I have been to see a firm that rents out small pick-and-place cells to electronics and medical-device plants. They need a miniature pneumatic parallel gripper with two fingers. Tenants fit long fingers, hit things and never adjust a valve, so the present units come back with loose jaws. They would take 3,000 a year.

What it must do:
- Move each jaw 4 mm, both together, so that the part is centred.
- Grip with 65 N closing and 55 N opening at 6 bar, both jaws added. Supply is filtered air, 2 to 8 bar.
- Hold 0.33 kg by friction (coefficient 0.1, safety 2).
- Carry fingers up to 32 mm long, 0.04 kg each. At rest each jaw bears 105 N along the finger, 1.5 Nm about the travel direction, 3.0 Nm about the finger's direction, and 1.0 Nm about the third axis on top of the grip.
- Make a stroke in 0.02 s (200 mm/s) with no throttle for tenants to set.
- Tell "open", "part held" and "closed on nothing" with two smooth 4 mm inductive switches.
- Run 1.5 million cycles between services, indoors and dry.
- Stay within 50 × 25 × 50 mm and 150 g, without fingers, fittings and switches.

What it must fit:
- Their stock of fingers: each sits on an upright 5 mm thick and 12 mm wide, with a 4 mm hole 5 mm below its tip. Inner faces are 14 mm apart when closed.
- Carriers behind: two M3 screws on the diagonal of a 15 mm square, with 5 mm centring sleeves.
- Carriers beside: two screws 25.4 mm apart, M4 from one side or M3 from the other, or two M3 screws 10 mm apart.
- M5 air fittings with a 4 mm stud and an 8 mm hexagon. New carriers will feed air through the rear mounting face instead.

They will pay about €300 each, so our works cost should stay under €150.

## Design

**Long fingers on a short guide**

The complaint is loose jaws, so I start with the guide. Each jaw gives half the grip, 32.5 N, at the end of a 32 mm finger. With the guide's middle about 6 mm below the top of the body, the lever is 38 mm and the grip alone puts 1.25 Nm on each jaw. Another 1.0 Nm may come on top.

The jaws could run in line, one behind the other. Even if I spent the whole 50 mm on them, each slide would get (50 − 8)/2 = 21 mm, with nothing left for the switches. Laid side by side in one channel, each slide is 28 mm long in a body only 32 mm wide, and no slide leaves the body at either end of its 4 mm. I take that. The channel is 13 mm wide: two slides of 6.2 mm and three gaps of 0.2 mm.

A plain greased slide would be cheapest. It would take the 1.25 Nm as a pair of about 67 N forces (1,250 over two thirds of 28 mm), and at friction 0.1 that costs 2 × 67 × 0.1 = 13 N a jaw. The drive below gives about 39 N a jaw, so 26 N would remain where I need 32.5. It would also need play. Crossed rollers remove both faults, since the roller grade sets the preload.

Each jaw gets two outer rows of 17 rollers, 1.5 mm in diameter, against the channel wall. Two more rows lie between the jaws. An outer row is 26 mm long and rolls half the stroke, 2 mm, which fills the 28 mm slide. The inner rows turn on the spot, because the jaws move equally and oppositely. The lower inner row has to make way for the drive, so it becomes two groups of three, held back by 1 mm spring pins. Those six rollers are the worst place: 1.5 Nm over the 5.2 mm between rows is 288 N, or 288 × 1.41/6 = 68 N each. The contact pressure is then about 1,700 MPa, against the 4,000 MPa usually allowed at rest.

The raceways must be hard. An aluminium housing with inserted steel rails would be lighter, but it adds ground strips, screws and a fitting job, and the cost aim rules that out. I grind the raceways straight into a housing of case-hardened 16MnCr5. The jaws are of the same steel, and one jaw turned half round serves as the other, so there is one set of fixtures for 6,000 pieces.

**One piston, two hooks**

The jaws must centre the part, so one rod drives both. It ends in a flat head between the slides with a hook on each face, slanted at 45° in opposite senses, each in a slot of one jaw. The ratio is 1:1. With two millimetres of piston to one of jaw, the force would double, but cylinder and slides would each grow 4 mm, and the height would go from 43.2 to 51.2 mm, over the limit.

A round 16 mm bore gives 201 mm² × 0.6 MPa = 120 N. Allow 12 N for seal drag. Hook flanks at friction 0.1 pass 0.9/1.1 = 0.82 of the rest, 88 N, and the head rubbing on its pockets brings that to about 78 N. Opening, the 6 mm rod takes a seventh of the area, and I expect about 66 N. A 14 mm bore would start at 92 N and end near 58 N, which is too little. An oval piston would give more force than I need and cost more than a bored hole and a turned disc.

The wedge depends on its grease. At friction 0.15 the margin is gone. Hooks, slots and pockets therefore take MoS2 paste, and the rod is case-hardened too. Its narrowest section, a 3.8 mm neck with flats 2.7 mm apart, is 9.3 mm²; a straight thrust of 160 N at 8 bar gives 17 MPa.

If one finger meets a fixed part alone, its hook pushes the rod sideways with up to 120 N at 6 bar. The rod runs in a sintered bronze bush, 6 × 10 × 6 mm. Taking levers from the bush's upper edge, the far end of the rod needs 120 × 6.05/10.85 = 67 N of support. The piston gives it: it is of phosphor bronze, with 0.07 mm of play in the bore. The bush then carries 187 N, and the neck, 2.7 mm below the hook's middle, sees about 120 × 2.7/5 = 65 MPa in bending. At 8 bar all this is a third more, and the thrust's 2.55 mm offset on one hook bends the neck as well: its fatigue has to be worked out.

**Air that nobody adjusts**

The cylinder block is of 7075 aluminium, about 20 g. In steel it would be some 36 g heavier and the gripper would pass 150 g. Hard anodising and polishing make the bore fit for the seal and the bronze rim.

Tenants will not set throttles, so each chamber breathes only through a 0.7 mm passage. I estimate 0.014 to 0.02 s a stroke and 0.3 m/s on arrival. With both fingers about 0.13 kg moves, so the metal stops take roughly 6 mJ. Both M5 ports are on one narrow face, each level with its own chamber. One straight above the other, they would be 5.8 mm apart and two 8 mm hexagons would clash, so they are set diagonally. The ports for hose-free carriers are in the base, plugged on delivery, and feed the same passages.

**Three answers from two switches**

The screws that hold the roller holders on the slide ends are steel, so they serve as targets. A moulded acetal clamp on the face opposite the ports holds both switches alongside the body, with their cables leading away from the fingers. One jaw's screw reaches its switch only at the end of opening. The other jaw's screw stands on an aluminium spacer 3.5 mm long, and its head covers about half of its switch or more from 1 to 3.5 mm of stroke: "part held". Both off means closed on nothing.

The four roller holders make 12,000 pieces a year of a small lugged plate, which suits metal injection moulding. Rollers, bush, pins, seals and screws are bought.

**Putting it together, and taking it apart**

The rod measures 7.2 mm across its hooks and cannot pass its own bush, so it enters from the jaw side and the piston is screwed on afterwards. First the rod seal goes into its open gland and the bush is pressed in over it. Rod, inner rollers and both jaws go into the channel as one pack. The outer rows are pushed in from the slide ends and closed off with the last holders. Then come the piston and the block, which is centred by a spigot, kept from turning by a dowel and held by two M2.5 × 16 screws. At 8 bar, with 105 N on each jaw, the joint is pulled apart with (217 + 210)/2 = 214 N at each screw. Tightened to 0.4 Nm, each screw clamps it with about 800 N. Whether it stays shut under the jaws' moments too is still to be calculated.

For service, two screws free the block and expose the piston seal. The rod seal is the awkward one: it needs a full strip and a new bush.

**Against the note**

- Stroke 4 mm a jaw, centred: met, by 4 mm between the piston's stops and opposed 45° hooks.
- Grip 65/55 N and 0.33 kg: to be tested; I expect 78/66 N with fresh grease.
- Jaw loads: to be tested, singly and together, with the stiffness at the fingertip. By calculation the six short-row rollers hold the 1.5 Nm.
- Stroke time: to be tested, at 2 bar as well.
- Switch signals: to be tested. A part gripped in the last 1 mm before full closing reads as missed, and in the first 0.5 mm as open, so fingers must be cut to suit. The firm has still to say whether its stock allows that.
- 1.5 million cycles: to be tested. I plan regreasing at 2 million.
- Size: met, 42.7 × 22 × 43.2 mm over clamp, screw heads and uprights, within 50 × 25 × 50 mm.
- Mass: met, 120 g nominal; the pieces add up to about 129 g, of 150 g allowed.
- Finger and carrier interfaces: met, with uprights 5 × 12 mm, 14 mm apart, 4 mm holes 5 mm down; M3 on the 15 mm square with 5 mm sleeve seats; side holes 25.4 and 10 mm apart.
- Air interface: 4.5 mm of M5 thread takes the stud, and the base has both ports. The lower fitting's hexagon clears the rear face by only 0.08 mm, so the tolerances must be added up before this counts as met.
- Works cost: not costed, and the check valve in the box adds to it. Every piece must be priced against the €150 before release. The single jaw design, the round bore, the raceways cut in the housing and the moulded small parts serve it.

Two weaknesses stay. The jaws have no grip of their own without air, and the channel is open, so this gripper is for dry, clean places only. A falling part can hurt someone, so each gripper is to come with a double piloted check valve with a hand vent in its box, to go into the two air lines close to the gripper. That valve isn't in the model yet and has to be chosen. The manual allows a carrier without hoses only if it has such a valve built in, which the buyer has yet to confirm. The valve shuts the air in, but seals leak: how long it holds 0.33 kg, and how much it slows the stroke, has to be tested before release. Air shut in can also move the jaws or throw off the block with the supply off. The manual therefore has the supply shut, the part supported and the hand vent opened before anyone reaches between the jaws or loosens a screw or fitting.

design.py (build123d, millimetres) builds the pieces and their assembly, and ends with product, the parts list, where each made piece names the folder of its shop programs. Its other words: bodies: what moves as one, the first standing still; joins: how the copies of a body hold; joints: a tree, each at 0 in the pose drawn; stops: copies that meet at the end of a range; loops: pins that close a linkage; order: each copy with the way it comes from, and how far; show: about six seconds of the product at work; along: threaded on before the wire is fixed; yearly: how many are made in a year; spec: the ratings, loads, sizes and flows of such a product; drives: what moves each axis; tools: tool points with their payload.

FILE: design.py
"""Miniature two-finger pneumatic parallel gripper, size 32: wedge-hook drive, jaws on crossed rollers.

The gripper's own axes: X is jaw travel, Y is depth, Z runs along the piston toward the jaws.
Z is zero at the joint between cylinder block and guide housing. The jaws stand closed.
"""
import math

from build123d import *


# Body
WIDTH, DEPTH = 32, 22
BLOCK_H, HOUSING_H = 15, 18
CORNER = 0.8  # chamfer on the four long corners
TOP_BEVEL = 1.6
END_BREAK, SEAM_BREAK = 0.3, 0.2
LEAD_IN = 0.3
STROKE = 4  # of the piston, and of each jaw

# Threads: pitch and tap drill by major diameter
PITCH = {2.5: 0.45, 3: 0.5, 4: 0.7, 5: 0.8}
TAP_DRILL = {2.5: 2.05, 3: 2.5, 4: 3.3, 5: 4.2}
THREAD_LEAD = 0.3  # countersink, over the thread's diameter
DRILL_POINT, FLAT_POINT = 140, 180

# Channel and crossed-roller guide
CHANNEL_W, CHANNEL_FLOOR, CHANNEL_R = 13, 5.7, 0.5
GAP = 0.2  # between slide and wall, slide and slide, slide and floor
ROW_MID, ROW_SPAN = 11.6, 5.2
ROW_Z = (ROW_MID - ROW_SPAN / 2, ROW_MID + ROW_SPAN / 2)
OUTER_ROW_Y = (CHANNEL_W - GAP) / 2
ROLLER_D, ROLLER_L, ROLLER_CORNER, ROLLER_PITCH = 1.5, 1.4, 0.15, 1.53
OUTER_ROW, INNER_ROW, SHORT_ROW, SHORT_ROW_X = 17, 15, 3, 9.6  # rollers in a row, middle of the short rows
RACE = ROLLER_D  # across the flanks of two facing V grooves; the rollers' grade sets the preload
RACE_DEPTH = RACE / math.sqrt(2)  # from the middle of a row to the root of its groove
RELIEF_DEPTH = RACE_DEPTH + 0.1  # each root is relieved, for the grinding wheel and the rollers' corners
RELIEF_SLIT, RELIEF_ANGLE = 0.4, 60  # a slit in the housing, a narrow V in the jaws
RELIEF_R = RELIEF_DEPTH * math.tan(math.radians(RELIEF_ANGLE / 2))
MOUTH_R = 0.4  # at the root of a raceway's lead-in

# Mounting holes in the housing, for M4 and M3 screws
CROSS_X, CROSS_Z, CROSS_M, CROSS_THREAD = 12.7, 3, 4, 8
CROSS_SINK, CROSS_PLAIN_SINK = 4.5, 4
SIDE_X, SIDE_Z, SIDE_M, SIDE_THREAD, SIDE_DRILLED, SIDE_SINK = 5, 3.7, 3, 4.5, 5.5, 3.5

# Base jaw
SLIDE_L = WIDTH - STROKE
SLIDE_T = (CHANNEL_W - 3 * GAP) / 2
SLIDE_Y = (GAP + SLIDE_T) / 2
SLIDE_BOTTOM = CHANNEL_FLOOR + GAP
SLIDE_TAIL, SLIDE_NOSE = -WIDTH / 2, WIDTH / 2 - STROKE
SLIDE_BREAK = 0.2
TAB_T, TAB_W, TAB_TOP, TAB_CHAMFER = 5, 12, 28.2, 0.5
TAB_LIFT = 0.5  # under the half that reaches across the other slide
TAB_X, TAB_ROOT_R = SLIDE_NOSE - TAB_T / 2, 0.5
TAB_HOLE, TAB_HOLE_Z, TAB_SINK = 4, 23.2, 4.4
END_M, END_THREAD, END_DRILLED = 2.5, 4.8, 5.6  # depths
CENTRE_D, CENTRE_SPAN = 1.5, 8  # centre marks in the tail of the slide

# Wedge hook
WEDGE_ANGLE = 45
HOOK_Z, HOOK_W, HOOK_TIP = 11.4, 2, 3.6
HEAD_W, HEAD_T, HEAD_TOP, HEAD_CORNER = 5, 3, 12.6, 0.4
HEAD_BOTTOM = SLIDE_BOTTOM + STROKE  # head and hooks stay between the slides over the whole stroke
NECK_D, NECK_L, NECK_R = 3.8, 1.7, 0.5  # clears the stop pins, and lets the stem's grinding wheel run out
FLATS_T, FLATS_Z = 2.7, 4.7  # the stem's flats pass between the slides; its round edges go on guiding it in the bush
HOOK_PLAY, HEAD_ROOM = 0.05, 0.2
HEAD_PLAY = 0.03  # a side: the head's ground faces bear the hooks' twist on the pockets' floors before the hooks can cock
STOP_D, STOP_L, STOP_X, STOP_TOP = 1, 4, 2.7, -GAP  # spring pins that keep the short rows out of the pocket
STOP_DRILLED = STOP_L + 0.2  # to a flat floor, with room for the longest pin: the two jaws' pins pass tip to tip in mid stroke
STOPS_X = (-STOP_X - STROKE, STOP_X)
POCKET_X = (STOPS_X[0] - (STOP_D + HEAD_ROOM) / 2, STOPS_X[1] + (STOP_D + HEAD_ROOM) / 2)
POCKET_TOP, POCKET_DEPTH, POCKET_R = HEAD_TOP + HEAD_ROOM, HEAD_T / 2 + HEAD_PLAY, 1.1
SLOT_DEPTH = HOOK_TIP + HEAD_ROOM
SLOT_RELIEF = 0.15  # at the slot's mouth, for the root of the ground hook
SLOT_BLUNT = 0.4  # land where the lower flank leaves the slide
SLOT_END_W, SLOT_END_X = 1.5, 1.9  # cross cut that ends the slot, and takes the hook's corners
SLOT_END_Z = POCKET_TOP - SLOT_END_W / 2

# Cylinder. The rod runs in its bush and the bronze piston in the bore: two bearings that share a one-sided load on the jaws.
BORE, ROD_D, ROD_PLAY, PISTON_PLAY = 16, 6, 0.03, 0.07
BUSH_D, BUSH_L, BUSH_CHAMFER, BUSH_SUNK = 10, 6, 0.3, 0.05  # ISO 2795 bush in an H7 seat
BUSH_Z = CHANNEL_FLOOR - BUSH_SUNK - BUSH_L
QUAD_CORD, GLAND_D, GLAND_L, GLAND_LEAD = 1.5, 8.6, 1.85, 0.2  # an open gland, which the bush closes
GLAND_FLOOR, ROD_HOLE = BUSH_Z - GLAND_L, 6.2
SPIGOT_L, SPIGOT_PLAY, SPIGOT_ROOT_R = 3, 0.03, 0.5
PISTON_D, PISTON_H, PISTON_STOP_D, PISTON_STOP_H = BORE - PISTON_PLAY, 5, 10, 0.4
PISTON_Z = -SPIGOT_L - PISTON_H
BORE_DEPTH = SPIGOT_L + PISTON_H + STROKE
ROD_SEAT = 1.5
ROD_Z = -SPIGOT_L - ROD_SEAT
STEM_L = HEAD_BOTTOM - NECK_L - ROD_Z
ROD_M, ROD_THREAD, ROD_DRILLED = 3, 5.5, 6.5
PISTON_HOLE, PISTON_SINK = 3.2, 6.9
SEAL_ID, SEAL_CORD, SEAL_GROOVE_D, SEAL_GROOVE_W, SEAL_Z = 13, 1.5, 13.5, 2, 2.3
SCREW_CORD, SCREW_GLAND_D, SCREW_GLAND_DEPTH = 1, 5, 2.4  # an O-ring under the piston screw's head keeps the chambers apart
JOINT_CORD, JOINT_GROOVE_D, JOINT_GROOVE_H = 1, 18.6, 0.8
SEAL_LEAD_ANGLE = 30
SEAL_SLOPE = math.tan(math.radians(SEAL_LEAD_ANGLE))
SEAL_LEAD_L = LEAD_IN / SEAL_SLOPE

# Air: M5 x 0.8 side ports for fittings with a stud 4 long and a hexagon of 8, and M3 hose-free ports in the base
PORT_M, PORT_THREAD, PORT_DRILLED, PORT_SINK = 5, 4.5, 5.7, 5.3
PORT_Y, PORT_TO_BASE, PORT_TO_JOINT = 5.5, 4.7, 4.5  # the hexagon's corners clear the base, and each gasket has a flat of 8.6 or more
CLOSE_PORT, OPEN_PORT = (-PORT_Y, PORT_TO_BASE - BLOCK_H), (PORT_Y, -PORT_TO_JOINT)  # y, z
PASSAGE, PASSAGE_L = 0.7, 10.6  # each chamber's only way in and out: a fixed throttle that sets the jaws' speed
CLOSE_PASSAGE, OPEN_PASSAGE = (-4.9, -11.55), (4.9, -3.15)  # y, z; the piston seal's groove stops short of both
FLUTE_D, FLUTE_DEPTH, FLUTE_L = 8, 0.4, 3.85  # sets the opening passage's mouth back from the piston seal as it is fitted, and ends in a ramp
FLUTE_ANGLE = 180 - math.degrees(math.asin(OPEN_PASSAGE[0] / (BORE / 2 + FLUTE_DEPTH)))
FLUTE_R = BORE / 2 + FLUTE_DEPTH - FLUTE_D / 2
FEED_M, FEED_THREAD, FEED_DRILLED = 3, 5.6, 6.4  # blind, and outside the bore: each plug seats on the floor of its hole, the longest still under the base
PLUG_L, PLUG_DOG_D, PLUG_DOG_L = 6, 2, 1.6
CLOSE_FEED, OPEN_FEED = (-10.3, -2.5), (-11.2, 4.1)  # x, y; each has a flat land for a 3 x 1 O-ring
RISER_D, RISER_L = 1.2, BLOCK_H - PORT_TO_JOINT

# Body screws, dowel and base mounting
BODY_X, BODY_X_BY_PORT, BODY_Y, BODY_M = 8.6, 8.2, 7.9, 2.5
BODY_SCREWS = [(BODY_X, -BODY_Y), (-BODY_X_BY_PORT, BODY_Y)]
BODY_HOLE, BODY_HEAD_HOLE, BODY_HEAD_DEPTH, BODY_THREAD, BODY_DRILLED = 2.7, 4.7, 2.7, 4.5, 5.4
DOWEL_AT, DOWEL_D, DOWEL_L, DOWEL_IN = (-BODY_X, -BODY_Y), 2.5, 6, 3.5
DOWEL_TIGHT, DOWEL_LOOSE, DOWEL_DRILLED = DOWEL_D - 0.02, DOWEL_D + 0.03, 4.2
BASE_PITCH, BASE_M, BASE_THREAD, BASE_DRILLED = 15, 3, 6.5, 7.5
BASE_HOLES = [(s * BASE_PITCH / 2, s * BASE_PITCH / 2) for s in (-1, 1)]
SLEEVE_D, SLEEVE_DEPTH = 5, 2  # H7 seat for a 5 mm centring sleeve

# Roller holder and switch target
HOLDER_W, HOLDER_H, HOLDER_T, HOLDER_R, HOLDER_HOLE = 6, 5, 1, 0.3, 2.7
LUG_W, LUG_L, LUG_H, LUG_SPAN = 2, 1, 0.5, 4.6
KEYWAY_W, KEYWAY_DEPTH = LUG_W + 0.15, LUG_H + 0.15
SPACER_D, SPACER_L, SPACER_FLANGE_D, SPACER_FLANGE_L, SPACER_HOLE, SPACER_BREAK = 3.6, 3.5, 4.5, 0.6, 2.6, 0.15

# Switch clamp, for two smooth 4 mm inductive switches (EN 60947-5-2)
CLAMP_W, CLAMP_L, CLAMP_H, CLAMP_Z = 14, 7.4, 7.2, -3.3
CLAMP_CHAMFER, CLAMP_BEVEL, CLAMP_DRAFT = 0.4, 0.7, 0.6
SWITCH_D, SWITCH_PLAY, SWITCH_SPAN, SWITCH_OUT, SLIT = 4, 0.1, 7.6, 3.5, 1
CLAMP_M, CLAMP_HOLE, CLAMP_SINK = 3, 3.2, 6.2
CLAMP_THREAD, CLAMP_DRILLED = 5.9, 6.7
PIP_D, PIP_L, PIP_Y, PIP_HOLE, PIP_DRILLED = 1.8, 1, 5, 2, 1.5

# Bought screws: lengths, and how far the countersunk heads lie under their faces
HOLDER_SCREW_L, TARGET_SCREW_L, BODY_SCREW_L, PISTON_SCREW_L, CLAMP_SCREW_L = 5, 8, 16, 8, 12
CAP_HEAD_D, CAP_HEAD_H, ISO_HEAD_D, DIN_HEAD_D, SOCKET, PLUG_SOCKET = 4.5, 2.5, 6.72, 6, 2, 1.5
SUNK = 0.1

ON_BASE = (Align.CENTER, Align.CENTER, Align.MIN)
HANGING = (Align.CENTER, Align.CENTER, Align.MAX)


def drilled(d, depth, thread=0, thread_depth=0, sink=0, angle=DRILL_POINT):
    """The room of a drilled hole that runs down from the origin, with its point, its thread and a 90 degree countersink."""
    point = d / 2 * math.tan(math.radians(90 - angle / 2))
    r = (thread or d) / 2
    mouth = [(sink / 2, 0), (r, r - sink / 2)] if sink else [(r, 0)]
    step = [(r, -thread_depth), (d / 2, -thread_depth)] if thread else []
    with BuildPart(mode=Mode.PRIVATE) as room:
        with BuildSketch(Plane.XZ):
            Polygon((0, 0), *mouth, *step, (d / 2, -depth), (0, -depth - point), align=None)
        revolve(axis=Axis.Z)
    return room.part


def tapped(m, thread_depth, depth, sink=0, angle=DRILL_POINT):
    return drilled(TAP_DRILL[m], depth, m, thread_depth, sink or m + THREAD_LEAD, angle)


def raceway_mouth():
    """The room of the lead-in at a raceway's end, down from the middle of its row."""
    with BuildPart(mode=Mode.PRIVATE) as room:
        with BuildSketch():
            RectangleRounded(RACE + 2 * LEAD_IN, RACE + 2 * LEAD_IN, MOUTH_R, rotation=45)
        extrude(amount=-LEAD_IN, taper=45)
    return room.part


def mouth(at, outward):
    """The place of a hole that starts at this point of a face."""
    return Location(Plane(origin=at, z_dir=outward))


def make_cylinder_block():
    port_hole = tapped(PORT_M, PORT_THREAD, PORT_DRILLED, PORT_SINK, FLAT_POINT)
    flute = drilled(FLUTE_D, FLUTE_L, angle=2 * SEAL_LEAD_ANGLE)
    passage = drilled(PASSAGE, PASSAGE_L)
    riser = drilled(RISER_D, RISER_L)
    feed_hole = tapped(FEED_M, FEED_THREAD, FEED_DRILLED, angle=FLAT_POINT)
    base_hole = tapped(BASE_M, BASE_THREAD, BASE_DRILLED)
    dowel_hole = drilled(DOWEL_TIGHT, DOWEL_DRILLED, sink=DOWEL_D + 2 * LEAD_IN)
    clamp_hole = tapped(CLAMP_M, CLAMP_THREAD, CLAMP_DRILLED)
    pip_hole = drilled(PIP_HOLE, PIP_DRILLED)
    base = lambda x, y: mouth((x, y, -BLOCK_H), (0, 0, -1))
    side = lambda y, z: mouth((-WIDTH / 2, y, z), (-1, 0, 0))
    with BuildPart() as block:
        with BuildSketch() as outline:
            Rectangle(WIDTH, DEPTH)
            chamfer(outline.vertices(), CORNER)
        extrude(amount=-BLOCK_H)
        chamfer(block.edges().group_by(Axis.Z)[-1], SEAM_BREAK)
        chamfer(block.edges().group_by(Axis.Z)[0], END_BREAK)
        # Bore, with the seat of the joint O-ring and a lead-in for the piston seal
        with BuildSketch(Plane.XZ):
            Polygon((0, 0), (JOINT_GROOVE_D / 2, 0), (JOINT_GROOVE_D / 2, -JOINT_GROOVE_H), (BORE / 2 + LEAD_IN, -JOINT_GROOVE_H),
                    (BORE / 2, -JOINT_GROOVE_H - SEAL_LEAD_L), (BORE / 2, -BORE_DEPTH), (0, -BORE_DEPTH), align=None)
        revolve(axis=Axis.Z, mode=Mode.SUBTRACT)
        # Flute for the opening passage
        with PolarLocations(FLUTE_R, 1, FLUTE_ANGLE):
            add(flute, mode=Mode.SUBTRACT)
        # Side ports for M5 push-in fittings, each with its passage into the bore
        with Locations(side(*CLOSE_PORT), side(*OPEN_PORT)):
            add(port_hole, mode=Mode.SUBTRACT)
        with Locations(side(*CLOSE_PASSAGE), side(*OPEN_PASSAGE)):
            add(passage, mode=Mode.SUBTRACT)
        # Hose-free ports, both ahead of the throttles: one cuts into the closing port behind the fitting's stud, one rises to the opening port
        with Locations(base(*CLOSE_FEED), base(*OPEN_FEED)):
            add(feed_hole, mode=Mode.SUBTRACT)
        with Locations(base(*OPEN_FEED)):
            add(riser, mode=Mode.SUBTRACT)
        # Body screws, base mounting and dowel
        with Locations(*[base(x, y) for x, y in BODY_SCREWS]):
            CounterBoreHole(BODY_HOLE / 2, BODY_HEAD_HOLE / 2, BODY_HEAD_DEPTH)
        with Locations(*[base(x, y) for x, y in BASE_HOLES]):
            add(base_hole, mode=Mode.SUBTRACT)
            CounterSinkHole(SLEEVE_D / 2, SLEEVE_D / 2 + SEAM_BREAK, SLEEVE_DEPTH, 90)
        with Locations(DOWEL_AT):
            add(dowel_hole, mode=Mode.SUBTRACT)
        # Seat of the switch clamp
        with Locations(mouth((WIDTH / 2, 0, CLAMP_Z), (1, 0, 0))):
            add(clamp_hole, mode=Mode.SUBTRACT)
        with Locations(mouth((WIDTH / 2, PIP_Y, CLAMP_Z), (1, 0, 0))):
            add(pip_hole, mode=Mode.SUBTRACT)
    return block.part


def make_guide_housing():
    cross_hole = tapped(CROSS_M, CROSS_THREAD, DEPTH, CROSS_SINK)
    cross_sink = drilled(TAP_DRILL[CROSS_M], 1, sink=CROSS_PLAIN_SINK)
    side_hole = tapped(SIDE_M, SIDE_THREAD, SIDE_DRILLED, SIDE_SINK)
    body_hole = tapped(BODY_M, BODY_THREAD, BODY_DRILLED)
    dowel_hole = drilled(DOWEL_LOOSE, DOWEL_DRILLED, sink=DOWEL_D + 2 * LEAD_IN)
    lead_in = raceway_mouth()
    spigot_r = (BORE - SPIGOT_PLAY) / 2
    with BuildPart() as housing:
        with BuildSketch() as outline:
            Rectangle(WIDTH, DEPTH)
            chamfer(outline.vertices(), CORNER)
        extrude(amount=HOUSING_H)
        chamfer(housing.edges().group_by(Axis.Z)[0], SEAM_BREAK)
        # Broken top ends, bevels, the channel with its lead-ins, and the four raceways
        with BuildSketch(Plane.XZ):
            with Locations((-WIDTH / 2, HOUSING_H), (WIDTH / 2, HOUSING_H)):
                RegularPolygon(END_BREAK, 4)
        extrude(amount=DEPTH, both=True, mode=Mode.SUBTRACT)
        with BuildSketch(Plane.YZ):
            with Locations((-DEPTH / 2, HOUSING_H), (DEPTH / 2, HOUSING_H)):
                RegularPolygon(TOP_BEVEL, 4)
            with Locations((0, CHANNEL_FLOOR)):
                RectangleRounded(CHANNEL_W, HOUSING_H, CHANNEL_R, align=(Align.CENTER, Align.MIN))
            with Locations((0, HOUSING_H)), GridLocations(CHANNEL_W, 0, 2, 1):
                RegularPolygon(LEAD_IN, 4)
            with Locations((0, ROW_MID)), GridLocations(2 * OUTER_ROW_Y, ROW_SPAN, 2, 2):
                RegularPolygon(RACE_DEPTH, 4)
                Rectangle(2 * RELIEF_DEPTH, RELIEF_SLIT)
        extrude(amount=WIDTH, both=True, mode=Mode.SUBTRACT)
        # Chamfer round each end of the channel, and the rollers' lead-ins
        for s in (-1, 1):
            with BuildSketch(Plane.YZ.offset(s * WIDTH / 2)):
                with Locations((0, CHANNEL_FLOOR - LEAD_IN)):
                    RectangleRounded(CHANNEL_W + 2 * LEAD_IN, HOUSING_H, CHANNEL_R + LEAD_IN, align=(Align.CENTER, Align.MIN))
            extrude(amount=-s * LEAD_IN, taper=45, mode=Mode.SUBTRACT)
            with Locations(*[mouth((s * WIDTH / 2, y, z), (s, 0, 0)) for y in (-OUTER_ROW_Y, OUTER_ROW_Y) for z in ROW_Z]):
                add(lead_in, mode=Mode.SUBTRACT)
        # Spigot that centres the cylinder block and stops the piston
        with BuildSketch(Plane.XZ):
            Polygon((0, 0), (spigot_r, 0), (spigot_r, LEAD_IN - SPIGOT_L), (spigot_r - LEAD_IN, -SPIGOT_L), (0, -SPIGOT_L), align=None)
            with Locations((spigot_r + SPIGOT_ROOT_R, -SPIGOT_ROOT_R)):
                Rectangle(SPIGOT_ROOT_R, SPIGOT_ROOT_R, align=(Align.MAX, Align.MIN))
                Circle(SPIGOT_ROOT_R, mode=Mode.SUBTRACT)
        revolve(axis=Axis.Z)
        # Clearance hole for the rod, gland for its seal and seat for its bush, which both go in from the channel
        with BuildSketch(Plane.XZ):
            Polygon((0, -SPIGOT_L), (ROD_HOLE / 2, -SPIGOT_L), (ROD_HOLE / 2, GLAND_FLOOR),
                    (GLAND_D / 2, GLAND_FLOOR), (GLAND_D / 2, BUSH_Z - GLAND_LEAD), (GLAND_D / 2 + GLAND_LEAD, BUSH_Z),
                    (BUSH_D / 2, BUSH_Z), (BUSH_D / 2, CHANNEL_FLOOR - LEAD_IN), (BUSH_D / 2 + LEAD_IN, CHANNEL_FLOOR), (0, CHANNEL_FLOOR), align=None)
        revolve(axis=Axis.Z, mode=Mode.SUBTRACT)
        # Cross holes: M4 from one side, clearance for M3 from the other; two blind M3 holes between them
        with Locations(*[mouth((s * CROSS_X, DEPTH / 2, CROSS_Z), (0, 1, 0)) for s in (-1, 1)]):
            add(cross_hole, mode=Mode.SUBTRACT)
        with Locations(*[mouth((s * CROSS_X, -DEPTH / 2, CROSS_Z), (0, -1, 0)) for s in (-1, 1)]):
            add(cross_sink, mode=Mode.SUBTRACT)
        with Locations(*[mouth((s * SIDE_X, -DEPTH / 2, SIDE_Z), (0, -1, 0)) for s in (-1, 1)]):
            add(side_hole, mode=Mode.SUBTRACT)
        # Body screws and dowel
        with Locations(*[mouth((x, y, 0), (0, 0, -1)) for x, y in BODY_SCREWS]):
            add(body_hole, mode=Mode.SUBTRACT)
        with Locations(mouth((*DOWEL_AT, 0), (0, 0, -1))):
            add(dowel_hole, mode=Mode.SUBTRACT)
    return housing.part


def on_flank(side, z, wider=0):
    """X and Z of the point at this height on the slot's upper (1) or lower (-1) flank."""
    angle = math.radians(WEDGE_ANGLE)
    return (z - HOOK_Z) / math.tan(angle) - side * ((HOOK_W + HOOK_PLAY) / 2 + wider) / math.sin(angle), z


SLOT_TIP_X = on_flank(-1, SLIDE_BOTTOM + SLOT_BLUNT)[0]


def make_base_jaw():
    """The jaw on the -Y side, its tab toward +X. The other one is the same piece, turned half round Z."""
    end_hole = tapped(END_M, END_THREAD, END_DRILLED)
    stop_hole = drilled(STOP_D, STOP_DRILLED, angle=FLAT_POINT)
    lead_in = raceway_mouth()
    rows = [(y, z) for y in (-OUTER_ROW_Y, 0) for z in ROW_Z]
    relief = [(RELIEF_DEPTH, 0), (0, RELIEF_R), (-RELIEF_DEPTH, 0), (0, -RELIEF_R)]
    with BuildPart() as jaw:
        # Slide
        with Locations(((SLIDE_TAIL + SLIDE_NOSE) / 2, -SLIDE_Y, SLIDE_BOTTOM)):
            Box(SLIDE_L, SLIDE_T, HOUSING_H - SLIDE_BOTTOM, align=ON_BASE)
        chamfer(jaw.edges().group_by(Axis.X)[0], SLIDE_BREAK)
        # Tab, clear of the other slide, with a round root and a hole for the finger's screw
        with BuildPart() as tab:
            with Locations((TAB_X, 0, HOUSING_H)):
                Box(TAB_T, TAB_W, TAB_TOP - HOUSING_H, align=ON_BASE)
            with BuildSketch(Plane.XY):
                with Locations((TAB_X, 0)), GridLocations(TAB_T, TAB_W, 2, 2):
                    RegularPolygon(TAB_CHAMFER, 4)
            extrude(amount=TAB_TOP, mode=Mode.SUBTRACT)
            with BuildSketch(Plane.XZ):
                with Locations((TAB_X, TAB_TOP)), GridLocations(TAB_T, 0, 2, 1):
                    RegularPolygon(TAB_CHAMFER, 4)
            extrude(amount=TAB_W, both=True, mode=Mode.SUBTRACT)
            with BuildSketch(Plane.YZ):
                with Locations((0, TAB_TOP)), GridLocations(TAB_W, 0, 2, 1):
                    RegularPolygon(TAB_CHAMFER, 4)
                with Locations((-GAP / 2, HOUSING_H + TAB_LIFT)):
                    RectangleRounded(TAB_W, TAB_T, TAB_ROOT_R, align=(Align.MIN, Align.MAX))
            extrude(amount=SLIDE_NOSE, mode=Mode.SUBTRACT)
        with BuildSketch(Plane.XZ.offset(GAP / 2)):
            with Locations((SLIDE_NOSE - TAB_T - TAB_ROOT_R, HOUSING_H + TAB_ROOT_R)):
                Rectangle(TAB_ROOT_R + TAB_CHAMFER, TAB_ROOT_R, align=(Align.MIN, Align.MAX))
                Circle(TAB_ROOT_R, mode=Mode.SUBTRACT)
        extrude(amount=(TAB_W - GAP) / 2)
        with Locations(mouth((SLIDE_NOSE, 0, TAB_HOLE_Z), (1, 0, 0)), mouth((SLIDE_NOSE - TAB_T, 0, TAB_HOLE_Z), (-1, 0, 0))):
            CounterSinkHole(TAB_HOLE / 2, TAB_SINK / 2, TAB_T, 90)
        # All four raceways run through, and have a lead-in at the tail
        with BuildSketch(Plane.YZ):
            with Locations(*rows):
                RegularPolygon(RACE_DEPTH, 4)
                Polygon(*relief)
        extrude(amount=WIDTH, both=True, mode=Mode.SUBTRACT)
        with Locations(*[mouth((SLIDE_TAIL, y, z), (-1, 0, 0)) for y, z in rows]):
            add(lead_in, mode=Mode.SUBTRACT)
        # Pocket for the rod's head, with a stop pin's hole at each side
        with BuildSketch(Plane.XZ):
            with Locations((POCKET_X[0], 0)):
                RectangleRounded(POCKET_X[1] - POCKET_X[0], POCKET_TOP, POCKET_R, align=Align.MIN)
        extrude(amount=POCKET_DEPTH, mode=Mode.SUBTRACT)
        with Locations(*[mouth((x, STOP_TOP, ROW_Z[0]), (0, 1, 0)) for x in STOPS_X]):
            add(stop_hole, mode=Mode.SUBTRACT)
        # Slot for the hook and the relief at its mouth, each with a blunt tip
        # No wheel can run out of slot or pocket: both are milled to size while soft, and the rod is ground to suit
        for wider, depth in ((0, SLOT_DEPTH), (SLOT_RELIEF, POCKET_DEPTH + SLOT_RELIEF)):
            with BuildSketch(Plane.XZ):
                Polygon(on_flank(-1, 0, wider), on_flank(-1, SLOT_END_Z, wider), on_flank(1, HEAD_TOP, wider), on_flank(1, 0, wider), align=None)
                with Locations((SLOT_TIP_X, SLIDE_BOTTOM)):
                    Rectangle(HOOK_W / 2, 2 * SLOT_BLUNT, align=(Align.MAX, Align.CENTER))
                with Locations((SLOT_END_X / 2, SLOT_END_Z)):
                    SlotCenterToCenter(SLOT_END_X, SLOT_END_W)
            extrude(amount=depth, mode=Mode.SUBTRACT)
        # Keyways for the roller holders
        with Locations((SLIDE_TAIL, -SLIDE_Y, ROW_MID), (SLIDE_NOSE, -SLIDE_Y, ROW_MID)):
            Box(2 * KEYWAY_DEPTH, CHANNEL_W, KEYWAY_W, mode=Mode.SUBTRACT)
        # Threads for the roller holders, and centre marks
        with Locations(mouth((SLIDE_TAIL, -SLIDE_Y, ROW_MID), (-1, 0, 0)), mouth((SLIDE_NOSE, -SLIDE_Y, ROW_MID), (1, 0, 0))):
            add(end_hole, mode=Mode.SUBTRACT)
        with Locations(*[mouth((SLIDE_TAIL, -SLIDE_Y, ROW_MID + s * CENTRE_SPAN / 2), (1, 0, 0)) for s in (-1, 1)]):
            Cone(CENTRE_D / 2, 0, CENTRE_D / 2, align=ON_BASE, mode=Mode.SUBTRACT)
    return jaw.part


def make_wedge_rod():
    """Piston rod with its wedge head, standing on its piston end"""
    screw_hole = tapped(ROD_M, ROD_THREAD, ROD_DRILLED)
    stem_r, head_z = (ROD_D - ROD_PLAY) / 2, HEAD_BOTTOM - ROD_Z
    cos, sin = math.cos(math.radians(WEDGE_ANGLE)), math.sin(math.radians(WEDGE_ANGLE))
    with BuildPart() as rod:
        with BuildSketch(Plane.XZ) as head:
            with Locations((0, head_z)):
                Rectangle(HEAD_W, HEAD_TOP - HEAD_BOTTOM, align=(Align.CENTER, Align.MIN))
            chamfer(head.vertices().group_by(Axis.Y)[-1], HEAD_CORNER)
        extrude(amount=HOOK_TIP, both=True)
        # One hook on each face, their slants opposed. Each runs straight across the head, so a wheel passes along both its sides.
        for side in (1, -1):
            with BuildSketch(Plane((0, 0, HOOK_Z - ROD_Z), (-side * sin, 0, cos), (side * cos, 0, sin))):
                with Locations((0, HEAD_T / 2)):
                    Rectangle(2 * HEAD_W, HOOK_TIP, align=(Align.CENTER, Align.MIN))
                    Rectangle(HOOK_W, HOOK_TIP, align=(Align.CENTER, Align.MIN), mode=Mode.SUBTRACT)
                with Locations((0, HOOK_TIP)), GridLocations(HOOK_W, 0, 2, 1):
                    RegularPolygon(LEAD_IN, 4)
            extrude(amount=HEAD_W, both=True, mode=Mode.SUBTRACT)
        # Stem, with a lead-in for the rod seal, its neck and its flats
        with BuildSketch(Plane.XZ):
            Polygon((0, 0), (stem_r - LEAD_IN, 0), (stem_r, SEAL_LEAD_L), (stem_r, head_z), (0, head_z), align=None)
            with Locations((NECK_D / 2, STEM_L)):
                RectangleRounded(ROD_D, NECK_L, NECK_R, align=Align.MIN, mode=Mode.SUBTRACT)
        revolve(axis=Axis.Z)
        with Locations((0, 0, head_z)), GridLocations(0, FLATS_T + ROD_D, 1, 2):
            Box(ROD_D, ROD_D, HEAD_BOTTOM - FLATS_Z, align=HANGING, mode=Mode.SUBTRACT)
        with Locations(mouth((0, 0, 0), (0, 0, -1))):
            add(screw_hole, mode=Mode.SUBTRACT)
    return rod.part


def make_piston():
    """Its greased rim is the rod's second bearing. A raised ring on each face is the stop, and lets the air in round it"""
    with BuildPart() as piston:
        with Locations((0, 0, PISTON_H / 2)):
            Cylinder(PISTON_D / 2, PISTON_H - 2 * PISTON_STOP_H)
        chamfer(piston.edges().filter_by(GeomType.CIRCLE), LEAD_IN)
        Cylinder(PISTON_STOP_D / 2, PISTON_H, align=ON_BASE)
        with BuildSketch(Plane.XZ):
            with Locations((SEAL_GROOVE_D / 2, SEAL_Z)):
                Rectangle(BORE / 2, SEAL_GROOVE_W, align=(Align.MIN, Align.CENTER))
        revolve(axis=Axis.Z, mode=Mode.SUBTRACT)
        with Locations((0, 0, PISTON_H)):
            Hole(ROD_D / 2, ROD_SEAT)
        chamfer(piston.edges().group_by(Axis.Z)[-1].sort_by(SortBy.RADIUS)[0], LEAD_IN)
        with Locations(mouth((0, 0, 0), (0, 0, -1))):
            CounterSinkHole(PISTON_HOLE / 2, PISTON_SINK / 2, PISTON_H, 90)
            Hole(SCREW_GLAND_D / 2, SCREW_GLAND_DEPTH)
    return piston.part


def make_roller_holder():
    """Its four corners cover the ends of the slide's four raceways."""
    with BuildPart() as holder:
        with BuildSketch():
            RectangleRounded(HOLDER_H, HOLDER_W, HOLDER_R)
            Circle(HOLDER_HOLE / 2, mode=Mode.SUBTRACT)
        extrude(amount=HOLDER_T)
        # Two lugs in the slide's keyway keep it square, and clear of the channel's wall
        with BuildSketch():
            with GridLocations(0, LUG_SPAN, 1, 2):
                RectangleRounded(LUG_W, LUG_L, HOLDER_R)
        extrude(amount=-LUG_H)
    return holder.part


def make_target_spacer():
    """Aluminium, which a switch set for steel does not answer to: only the screw's head is a target.

    That head crosses one switch from 1 to 3.5 of the stroke, which reads as a part gripped. The other jaw's screw head reaches
    the other switch in the last 0.5, which reads as open. With both off, the jaws have closed on nothing.
    """
    with BuildPart() as spacer:
        Cylinder(SPACER_D / 2, SPACER_L, align=ON_BASE)
        with Locations((0, 0, SPACER_L)):
            Cylinder(SPACER_FLANGE_D / 2, SPACER_FLANGE_L, align=HANGING)
            chamfer(spacer.edges().group_by(Axis.Z)[-1], SPACER_BREAK)
            Hole(SPACER_HOLE / 2)
    return spacer.part


def switch_bores():
    """Both bores of the clamp and the slit between them."""
    with BuildSketch(mode=Mode.PRIVATE) as bores:
        with Locations((0, SWITCH_OUT)):
            Rectangle(SWITCH_SPAN, SLIT)
            with GridLocations(SWITCH_SPAN, 0, 2, 1):
                Circle((SWITCH_D + SWITCH_PLAY) / 2)
    return bores.sketch


def make_switch_clamp():
    """Stands on its seating face, with the bores along X. The screw draws the slit shut on both switches."""
    with BuildPart() as clamp:
        with BuildSketch():
            Rectangle(CLAMP_L, CLAMP_W)
        extrude(amount=CLAMP_H, taper=CLAMP_DRAFT)
        chamfer(clamp.edges() - clamp.edges().group_by(Axis.Z)[0], CLAMP_CHAMFER)
        with BuildSketch(Plane.YZ):
            with Locations((0, CLAMP_H)), GridLocations(CLAMP_W, 0, 2, 1):
                RegularPolygon(CLAMP_BEVEL, 4)
        extrude(amount=CLAMP_L, both=True, mode=Mode.SUBTRACT)
        with BuildSketch(Plane.YZ):
            add(switch_bores())
        extrude(amount=CLAMP_L, both=True, mode=Mode.SUBTRACT)
        with Locations((0, 0, CLAMP_H)):
            CounterSinkHole(CLAMP_HOLE / 2, CLAMP_SINK / 2, CLAMP_H, 90)
        # Pip that keeps the bores in line with the targets
        with Locations((0, PIP_Y)):
            Cylinder(PIP_D / 2, PIP_L, align=HANGING)
    return clamp.part


def make_roller_set(count):
    """The rollers of one row, along X, each crossed to the last. They are graded and supplied as a set"""
    with BuildPart() as rollers:
        with Locations(*[Location(((k - (count - 1) / 2) * ROLLER_PITCH, 0, 0), (45 * (-1) ** k, 0, 0)) for k in range(count)]):
            Cylinder(ROLLER_D / 2, ROLLER_L)
        chamfer(rollers.edges().filter_by(GeomType.CIRCLE), ROLLER_CORNER)
    return rollers.part


def make_cap_screw(length):
    """ISO 4762 M2.5."""
    with BuildPart() as screw:
        Cylinder(END_M / 2, length, align=HANGING)
        chamfer(screw.edges().group_by(Axis.Z)[0], 0.3)
        Cylinder(CAP_HEAD_D / 2, CAP_HEAD_H, align=ON_BASE)
        fillet(screw.edges().group_by(Axis.Z)[-1], 0.3)
        with BuildSketch(Plane.XY.offset(CAP_HEAD_H)):
            RegularPolygon(SOCKET / 2, 6, major_radius=False)
        extrude(amount=-1.4, mode=Mode.SUBTRACT)
    return screw.part


def make_countersunk_screw(head, length):
    """M3 with a hexagon socket, to ISO 10642 or, with the smaller head, DIN 7991."""
    with BuildPart() as screw:
        Cylinder(ROD_M / 2, length, align=HANGING)
        chamfer(screw.edges().group_by(Axis.Z)[0], 0.3)
        Cone(ROD_M / 2, head / 2, (head - ROD_M) / 2, align=HANGING)
        with BuildSketch():
            RegularPolygon(SOCKET / 2, 6, major_radius=False)
        extrude(amount=-1.3, mode=Mode.SUBTRACT)
    return screw.part


def make_port_plug():
    """ISO 4028 M3 with a long dog point, set with thread sealant"""
    with BuildPart() as plug:
        Cylinder(FEED_M / 2, PLUG_L - PLUG_DOG_L, align=HANGING)
        chamfer(plug.edges().group_by(Axis.Z)[0], 0.35)
        Cylinder(PLUG_DOG_D / 2, PLUG_L, align=HANGING)
        with BuildSketch():
            RegularPolygon(PLUG_SOCKET / 2, 6, major_radius=False)
        extrude(amount=-1.2, mode=Mode.SUBTRACT)
    return plug.part


def make_dowel():
    with BuildPart() as dowel:
        Cylinder(DOWEL_D / 2, DOWEL_L, align=ON_BASE)
        chamfer(dowel.edges().filter_by(GeomType.CIRCLE), 0.2)
    return dowel.part


def make_stop_pin():
    """ISO 8752, as pressed into its hole"""
    with BuildPart() as pin:
        Cylinder(STOP_D / 2, STOP_L, align=HANGING)
        chamfer(pin.edges().filter_by(GeomType.CIRCLE), 0.1)
        Hole(0.3 * STOP_D)
        Box(0.12, STOP_D, STOP_L, align=(Align.CENTER, Align.MAX, Align.MAX), mode=Mode.SUBTRACT)
    return pin.part


def make_rod_bush():
    """Oil-soaked sintered bronze, as pressed into its seat"""
    with BuildPart() as bush:
        Cylinder(BUSH_D / 2, BUSH_L, align=ON_BASE)
        Hole(ROD_D / 2)
        chamfer(bush.edges().filter_by(GeomType.CIRCLE), BUSH_CHAMFER)
    return bush.part


def make_o_ring(bore, cord):
    with BuildPart() as ring:
        Torus((bore + cord) / 2, cord / 2)
    return ring.part


def make_quad_ring():
    """Four-lobed rod seal, its cord unsqueezed, drawn in to the middle of its gland"""
    lobe = QUAD_CORD / 5
    with BuildPart() as ring:
        with BuildSketch(Plane.XZ):
            with Locations(((ROD_D - ROD_PLAY + GLAND_D) / 4, 0)):
                Rectangle(QUAD_CORD - 1.2 * lobe, QUAD_CORD - 1.2 * lobe)
                with GridLocations(QUAD_CORD - 2 * lobe, QUAD_CORD - 2 * lobe, 2, 2):
                    Circle(lobe)
        revolve(axis=Axis.Z)
    return ring.part

LYING = Location((0, 0, DEPTH / 2), (90, 0, 0))
JAW_A, JAW_B = LYING, LYING * Rot(0, 0, 180)
TAIL_END = Location((SLIDE_TAIL, -SLIDE_Y, ROW_MID), (0, -90, 0))
NOSE_END = Location((SLIDE_NOSE, -SLIDE_Y, ROW_MID), (0, 90, 0))
CLAMP_SEAT = LYING * Location((WIDTH / 2, 0, CLAMP_Z), (0, 90, 0))
FROM_BASE = Rot(180, 0, 0)

ROLL = STROKE / 2  # the outer rows roll half a stroke; the inner ones turn on the spot
OUTER_ROWS = {f"{level} rollers {name}": (name, s, z) for name, s in (("A", 1), ("B", -1)) for level, z in zip(("lower", "upper"), ROW_Z)}

if __name__ == "__main__":
    jaw, holder, plug, stop_pin = make_base_jaw(), make_roller_holder(), make_port_plug(), make_stop_pin()
    outer_set, short_set = make_roller_set(OUTER_ROW), make_roller_set(SHORT_ROW)
    holder_screw, body_screw = make_cap_screw(HOLDER_SCREW_L), make_cap_screw(BODY_SCREW_L)
    assembly = Compound(children=[
        LYING * make_guide_housing(),  # Guide housing-1
        LYING * make_cylinder_block(),  # Cylinder block-1
        JAW_A * jaw,  # Base jaw-1
        JAW_B * jaw,  # Base jaw-2
        LYING * Pos(0, 0, ROD_Z) * make_wedge_rod(),  # Wedge rod-1
        LYING * Pos(0, 0, PISTON_Z) * make_piston(),  # Piston-1
        LYING * Pos(0, 0, PISTON_Z + SUNK) * FROM_BASE * make_countersunk_screw(ISO_HEAD_D, PISTON_SCREW_L),  # Piston screw-1
        LYING * Pos(0, 0, PISTON_Z + SCREW_GLAND_DEPTH - 0.4 * SCREW_CORD) * make_o_ring(ROD_M, SCREW_CORD),  # Screw seal-1
        LYING * Pos(0, 0, PISTON_Z + SEAL_Z) * make_o_ring(SEAL_ID, SEAL_CORD),  # Piston seal-1
        LYING * Pos(0, 0, GLAND_FLOOR + GLAND_L / 2) * make_quad_ring(),  # Rod seal-1
        LYING * Pos(0, 0, BUSH_Z) * make_rod_bush(),  # Rod bush-1
        LYING * Pos(0, 0, -JOINT_GROOVE_H / 2) * make_o_ring(BORE, JOINT_CORD),  # Joint seal-1
        *[side * Pos(-ROLL / 2, -OUTER_ROW_Y, z) * outer_set for side in (JAW_A, JAW_B) for z in ROW_Z],  # Outer roller set
        LYING * Pos(0, 0, ROW_Z[1]) * make_roller_set(INNER_ROW),  # Inner roller set-1
        *[side * Pos(SHORT_ROW_X, 0, ROW_Z[0]) * short_set for side in (JAW_A, JAW_B)],  # Short roller set
        *[side * Location((x, STOP_TOP, ROW_Z[0]), (-90, 0, 0)) * stop_pin for side in (JAW_A, JAW_B) for x in STOPS_X],  # Stop pin
        *[side * end * holder for side in (JAW_A, JAW_B) for end in (TAIL_END, NOSE_END)],  # Roller holder
        *[end * Pos(0, 0, HOLDER_T) * holder_screw for end in (JAW_A * TAIL_END, JAW_A * NOSE_END, JAW_B * NOSE_END)],  # Holder screw
        JAW_B * TAIL_END * Pos(0, 0, HOLDER_T) * make_target_spacer(),  # Target spacer-1
        JAW_B * TAIL_END * Pos(0, 0, HOLDER_T + SPACER_L) * make_cap_screw(TARGET_SCREW_L),  # Target screw-1
        *[LYING * Pos(x, y, BODY_HEAD_DEPTH - BLOCK_H) * FROM_BASE * body_screw for x, y in BODY_SCREWS],  # Body screw
        LYING * Pos(*DOWEL_AT, -DOWEL_IN) * make_dowel(),  # Dowel-1
        *[LYING * Pos(x, y, FEED_DRILLED - PLUG_L - BLOCK_H) * FROM_BASE * plug for x, y in (CLOSE_FEED, OPEN_FEED)],  # Port plug
        CLAMP_SEAT * make_switch_clamp(),  # Switch clamp-1
        CLAMP_SEAT * Pos(0, 0, CLAMP_H - SUNK) * make_countersunk_screw(DIN_HEAD_D, CLAMP_SCREW_L),  # Clamp screw-1
    ])


def point(x, y, z):
    return [x, -z, y + DEPTH / 2]


def way(x, y, z):
    return [x, -z, y]


def thread(m, start, end, male=False):
    return {"male": male, "d": m, "pitch": PITCH[m], "from": list(start), "to": list(end)}


def roller_set(count):
    return {"bought": f"graded set of {count} bearing rollers 1.5 x 1.4", "material": "bearing steel 100Cr6", "finish": "steel", "grams": round(0.02 * count, 2)}


TO_JAWS, TO_BASE = way(0, 0, 1), way(0, 0, -1)
NOMINAL_BAR, TOP_BAR = 6, 8
THRUST_PER_BAR = round(math.pi / 4 * BORE ** 2 / 10)  # N, closing
GRIP = 65  # N at nominal pressure, both jaws added; opening gives 55
FINGER_L = 32  # the longest finger
JAW_FZ, JAW_MX, JAW_MY, JAW_MZ = 105, 1500, 1000, 3000  # N and N mm that each jaw bears at rest
FINGER_TIP = HOUSING_H + FINGER_L

# Force: air on the piston, through the rod to the hooks; the slots turn it into grip; the rollers take the rest into the housing.
# The piston pushes on the rod's end to close, and pulls by its screw to open. Seals, hooks and head take a third of the thrust in friction.
# Grease: the rated grip needs a greased wedge (friction 0.1; 0.15 at most). Hooks, slots, head and pocket floors take MoS2 paste; raceways and rollers
# take lithium bearing grease; bore, piston, stem and seals take pneumatic seal grease. All are greased anew every 2 million cycles.
product = {
    "name": "Miniature pneumatic parallel gripper, size 32",
    "yearly": 3000,
    "pieces": {
        "Guide housing": {"folder": "guide_housing", "material": "case-hardening steel 16MnCr5", "finish": "blackened steel"},
        "Cylinder block": {"folder": "cylinder_block", "material": "aluminium 7075-T6", "finish": "#85805f anodised aluminium"},
        "Base jaw": {"folder": "base_jaw", "material": "case-hardening steel 16MnCr5", "finish": "blackened steel"},
        "Wedge rod": {"folder": "wedge_rod", "material": "case-hardening steel 16MnCr5", "finish": "steel",
                      "threads": [thread(ROD_M, (0, 0, 0), (0, 0, ROD_THREAD))]},
        "Piston": {"folder": "piston", "material": "phosphor bronze", "finish": "bronze"},
        "Roller holder": {"folder": "roller_holder", "material": "alloy steel 42CrMo4", "finish": "blackened steel"},  # its moulding grade, MIM-4140
        "Target spacer": {"folder": "target_spacer", "material": "aluminium 7075-T6", "finish": "#1e1e20 anodised aluminium"},
        "Switch clamp": {"folder": "switch_clamp", "material": "acetal (POM)", "finish": "black plastic"},
        "Outer roller set": roller_set(OUTER_ROW),
        "Inner roller set": roller_set(INNER_ROW),
        "Short roller set": roller_set(SHORT_ROW),
        "Piston seal": {"bought": "ORING 13x1.5", "material": "rubber NBR"},
        "Joint seal": {"bought": "ORING 16x1", "material": "rubber NBR"},
        "Screw seal": {"bought": "ORING 3x1", "material": "rubber NBR"},
        "Rod bush": {"bought": "sintered bronze bush 6 x 10 x 6", "material": "sintered bronze SINT-A50, oil-soaked", "finish": "bronze, brass-coloured", "grams": 1.99},
        "Stop pin": {"bought": "slotted spring pin ISO 8752 1 x 4, heavy duty", "material": "spring steel", "finish": "oiled spring steel", "grams": 0.015},
        "Rod seal": {"bought": "quad ring seal 6 x 1.5, NBR 70", "material": "rubber NBR", "finish": "black rubber", "grams": 0.05},
        "Piston screw": {"bought": f"ISO10642 M3x{PISTON_SCREW_L}"},
        "Holder screw": {"bought": f"ISO4762 M2.5x{HOLDER_SCREW_L}", "finish": "nickel steel"},
        "Target screw": {"bought": f"ISO4762 M2.5x{TARGET_SCREW_L}", "finish": "nickel steel"},
        "Body screw": {"bought": f"ISO4762 M2.5x{BODY_SCREW_L}"},
        "Clamp screw": {"bought": f"countersunk socket screw DIN 7991 M3x{CLAMP_SCREW_L}", "material": "stainless steel 304", "finish": "stainless steel", "grams": 0.7,
                        "threads": [thread(CLAMP_M, (0, 0, (CLAMP_M - DIN_HEAD_D) / 2), (0, 0, -CLAMP_SCREW_L), male=True)]},
        "Port plug": {"bought": f"dog-point set screw ISO 4028 M3x{PLUG_L}", "material": "steel", "finish": "blackened steel", "grams": 0.2,
                      "threads": [thread(FEED_M, (0, 0, 0), (0, 0, PLUG_DOG_L - PLUG_L), male=True)]},
        "Dowel": {"bought": "ISO2338 2.5x6"},
    },
    "bodies": {
        "body": ["Guide housing-1"],
        "piston": ["Wedge rod-1", "Piston-1", "Piston screw-1", "Screw seal-1", "Piston seal-1"],
        "jaw A": ["Base jaw-1", "Stop pin-1", "Stop pin-2", "Roller holder-1", "Roller holder-2", "Holder screw-1", "Holder screw-2"],
        "jaw B": ["Base jaw-2", "Stop pin-3", "Stop pin-4", "Roller holder-3", "Roller holder-4", "Holder screw-3", "Target spacer-1", "Target screw-1"],
        **{row: [f"Outer roller set-{k}"] for k, row in enumerate(OUTER_ROWS, 1)},
    },
    "joins": [["Dowel-1", "Cylinder block-1", "press"], ["Rod bush-1", "Guide housing-1", "press"],
              *[[f"Stop pin-{k}", f"Base jaw-{(k + 1) // 2}", "press"] for k in range(1, 5)]],
    "joints": [
        {"name": "piston", "type": "slide", "on": "body", "moves": "piston", "at": point(0, 0, PISTON_Z + PISTON_H / 2), "axis": TO_BASE, "range": [0, STROKE]},
        {"name": "jaw A", "type": "slide", "on": "body", "moves": "jaw A", "at": point(0, -SLIDE_Y, ROW_MID), "axis": way(1, 0, 0), "range": [0, STROKE]},
        {"name": "jaw B", "type": "slide", "on": "body", "moves": "jaw B", "at": point(0, SLIDE_Y, ROW_MID), "axis": way(-1, 0, 0), "range": [0, STROKE]},
        *[{"name": row, "type": "slide", "on": f"jaw {name}", "moves": row, "at": point(0, -s * OUTER_ROW_Y, z), "axis": way(-s, 0, 0), "range": [0, ROLL]} for row, (name, s, z) in OUTER_ROWS.items()],
    ],
    "stops": [
        {"joint": "piston", "at": 0, "between": ["Piston-1", "Guide housing-1"]},
        {"joint": "piston", "at": STROKE, "between": ["Piston-1", "Cylinder block-1"]},
    ],
    # The hooks are flat keys in their slots, not pins
    "loops": [{"between": [name, "piston"], "type": "slot", "at": point(0, -s * (HEAD_T / 2 + HOOK_TIP) / 2, HOOK_Z), "axis": way(0, 1, 0),
               "along": way(s * math.cos(math.radians(WEDGE_ANGLE)), 0, math.sin(math.radians(WEDGE_ANGLE)))} for name, s in (("jaw A", 1), ("jaw B", -1))],
    # Supply: air at 2 to 8 bar from the user's 5/2 valve. The port near the base closes the jaws, the other opens them. There is no wiring.
    # The ratings are for closing; opening has a seventh less, for the rod's area
    "drives": [{"joint": "piston", "by": ["Cylinder block-1", "Piston-1"], "rated": NOMINAL_BAR * THRUST_PER_BAR, "peak": TOP_BAR * THRUST_PER_BAR, "speed": 200, "brake": False}],
    # The payload hangs between the user's fingers; the tool point is where one is screwed on
    "tools": [{"on": "Base jaw-1", "at": point(SLIDE_NOSE - TAB_T, 0, TAB_HOLE_Z), "payload_kg": 0.33}],
    "order": [
        {"put": ["Guide housing-1"]},
        {"put": ["Rod seal-1"], "from": TO_JAWS, "travel": 22},  # greased
        {"put": ["Rod bush-1"], "from": TO_JAWS, "travel": 20},  # on a stepped mandrel, down to its shoulder
        # Every M2.5 screw is tightened to 0.4 Nm, with medium thread locker. The holders at the noses go on first, and stop the rollers.
        # The stop pins are pressed to height, with a stepped punch that lands on the slide's inner face.
        {"group": "jaw B", "steps": [
            {"put": ["Base jaw-2"]},
            {"put": ["Stop pin-3", "Stop pin-4"], "from": way(0, -1, 0), "travel": 6},
            {"put": ["Roller holder-4"], "from": way(-1, 0, 0), "travel": 10},
            {"put": ["Holder screw-3"], "from": way(-1, 0, 0), "travel": 12},
        ]},
        # Jaw A lies with its inner face up. Slots, pockets, hooks and raceways are greased, and the inner rows are laid into the open grooves.
        {"group": "jaws", "steps": [
            {"put": ["Base jaw-1"]},
            {"put": ["Stop pin-1", "Stop pin-2"], "from": way(0, 1, 0), "travel": 6},
            {"put": ["Roller holder-2"], "from": way(1, 0, 0), "travel": 10},
            {"put": ["Holder screw-2"], "from": way(1, 0, 0), "travel": 12},
            {"put": ["Wedge rod-1"], "from": way(0, 1, 0), "travel": 12},
            {"put": ["Inner roller set-1", "Short roller set-1", "Short roller set-2"], "from": way(0, 1, 0), "travel": 8},
            {"put": ["@jaw B"], "from": way(0, 1, 0), "travel": 14},
        ]},
        # The bush centres the pack, and a 0.2 feeler under each end holds it at height until the outer rows are in.
        {"put": ["@jaws"], "from": TO_JAWS, "travel": 25},
        # The raceways are measured first, and the grade is picked for a preload of 0 to 2 microns.
        # Each row comes greased and crossed in a magazine tube, and is pushed in through the lead-ins at its jaw's tail.
        {"put": ["Outer roller set-1", "Outer roller set-2"], "from": way(-1, 0, 0), "travel": WIDTH},
        {"put": ["Roller holder-1"], "from": way(-1, 0, 0), "travel": 10},
        {"put": ["Holder screw-1"], "from": way(-1, 0, 0), "travel": 12},
        {"put": ["Outer roller set-3", "Outer roller set-4"], "from": way(1, 0, 0), "travel": WIDTH},
        {"put": ["Roller holder-3"], "from": way(1, 0, 0), "travel": 10},
        {"put": ["Target spacer-1"], "from": way(1, 0, 0), "travel": 6},
        {"put": ["Target screw-1"], "from": way(1, 0, 0), "travel": 15},
        {"put": ["Joint seal-1"], "from": TO_BASE, "travel": 8},
        {"group": "piston", "steps": [{"put": ["Piston-1"]}, {"put": ["Piston seal-1", "Screw seal-1"], "from": TO_BASE, "travel": 6}]},  # both greased
        {"put": ["@piston"], "from": TO_BASE, "travel": 6},
        {"put": ["Piston screw-1"], "from": TO_BASE, "travel": 10},  # 0.8 Nm, with medium thread locker
        {"group": "block", "steps": [
            {"put": ["Cylinder block-1"]},
            {"put": ["Dowel-1"], "from": TO_JAWS, "travel": 6},
            {"put": ["Port plug-1", "Port plug-2"], "from": TO_BASE, "travel": 8},  # with thread sealant, to 0.3 Nm on the floors of their holes
        ]},
        {"put": ["@block"], "from": TO_BASE, "travel": 14},  # its bore greased
        {"put": ["Body screw-1", "Body screw-2"], "from": TO_BASE, "travel": 22},
        {"put": ["Switch clamp-1"], "from": way(1, 0, 0), "travel": 10},
        {"put": ["Clamp screw-1"], "from": way(1, 0, 0), "travel": 14},  # snug against the clamp's spring; the user sets both switches along Z, then tightens it
    ],
    "show": [{"move": {"piston": travel, **{row: travel / 2 for row in OUTER_ROWS}}, "seconds": seconds} for travel, seconds in
             ((STROKE, 1.2), (STROKE, 0.4), (0, 1.2), (0, 0.8), (STROKE, 0.4), (STROKE, 0.6), (0, 0.4), (0, 1))],
    "spec": {
        "grams": 120,  # nominal, without fingers
        "mates": [["Cylinder block-1", "M5"], ["Guide housing-1", "M4"], ["Guide housing-1", "M3"]],
        "work": [{"drive": "piston", "by": "fluid", "out": name, "travel": STROKE, "newtons": GRIP, "rated": NOMINAL_BAR * THRUST_PER_BAR} for name in ("jaw A", "jaw B")],
        "loads": [{"in": "Cylinder block-1", "bar": TOP_BAR},
                  *[{"on": jaw_copy, "newtons": JAW_FZ, "way": TO_JAWS, "at": point(s * TAB_X, 0, TAB_HOLE_Z)} for jaw_copy, s in (("Base jaw-1", 1), ("Base jaw-2", -1))],
                  # The rated moments stand as forces on a finger's length; the one about Y comes on top of the grip
                  {"on": "Base jaw-1", "newtons": round(JAW_MX / FINGER_L), "way": way(0, 1, 0), "at": point(TAB_X, 0, FINGER_TIP)},
                  {"on": "Base jaw-1", "newtons": round(JAW_MY / FINGER_L + GRIP / 2), "way": way(1, 0, 0), "at": point(TAB_X, 0, FINGER_TIP)},
                  {"on": "Base jaw-1", "newtons": round(JAW_MZ / FINGER_L), "way": way(0, 1, 0), "at": point(TAB_X + FINGER_L, 0, TAB_HOLE_Z)}],
        # Each way ends in its chamber, and the air leaves by the port that it came in at
        "flows": [{"of": "air", "bar": TOP_BAR, "in": point(1 - WIDTH / 2, *CLOSE_PORT), "out": point(0, BORE / 2 - 2, PISTON_Z - STROKE / 2), "bore": PASSAGE},
                  {"of": "air", "bar": TOP_BAR, "in": point(1 - WIDTH / 2, *OPEN_PORT), "out": point(0, BORE / 2 - 2, -SPIGOT_L - STROKE / 2), "open": {"piston": STROKE}, "bore": PASSAGE}],
    },
}
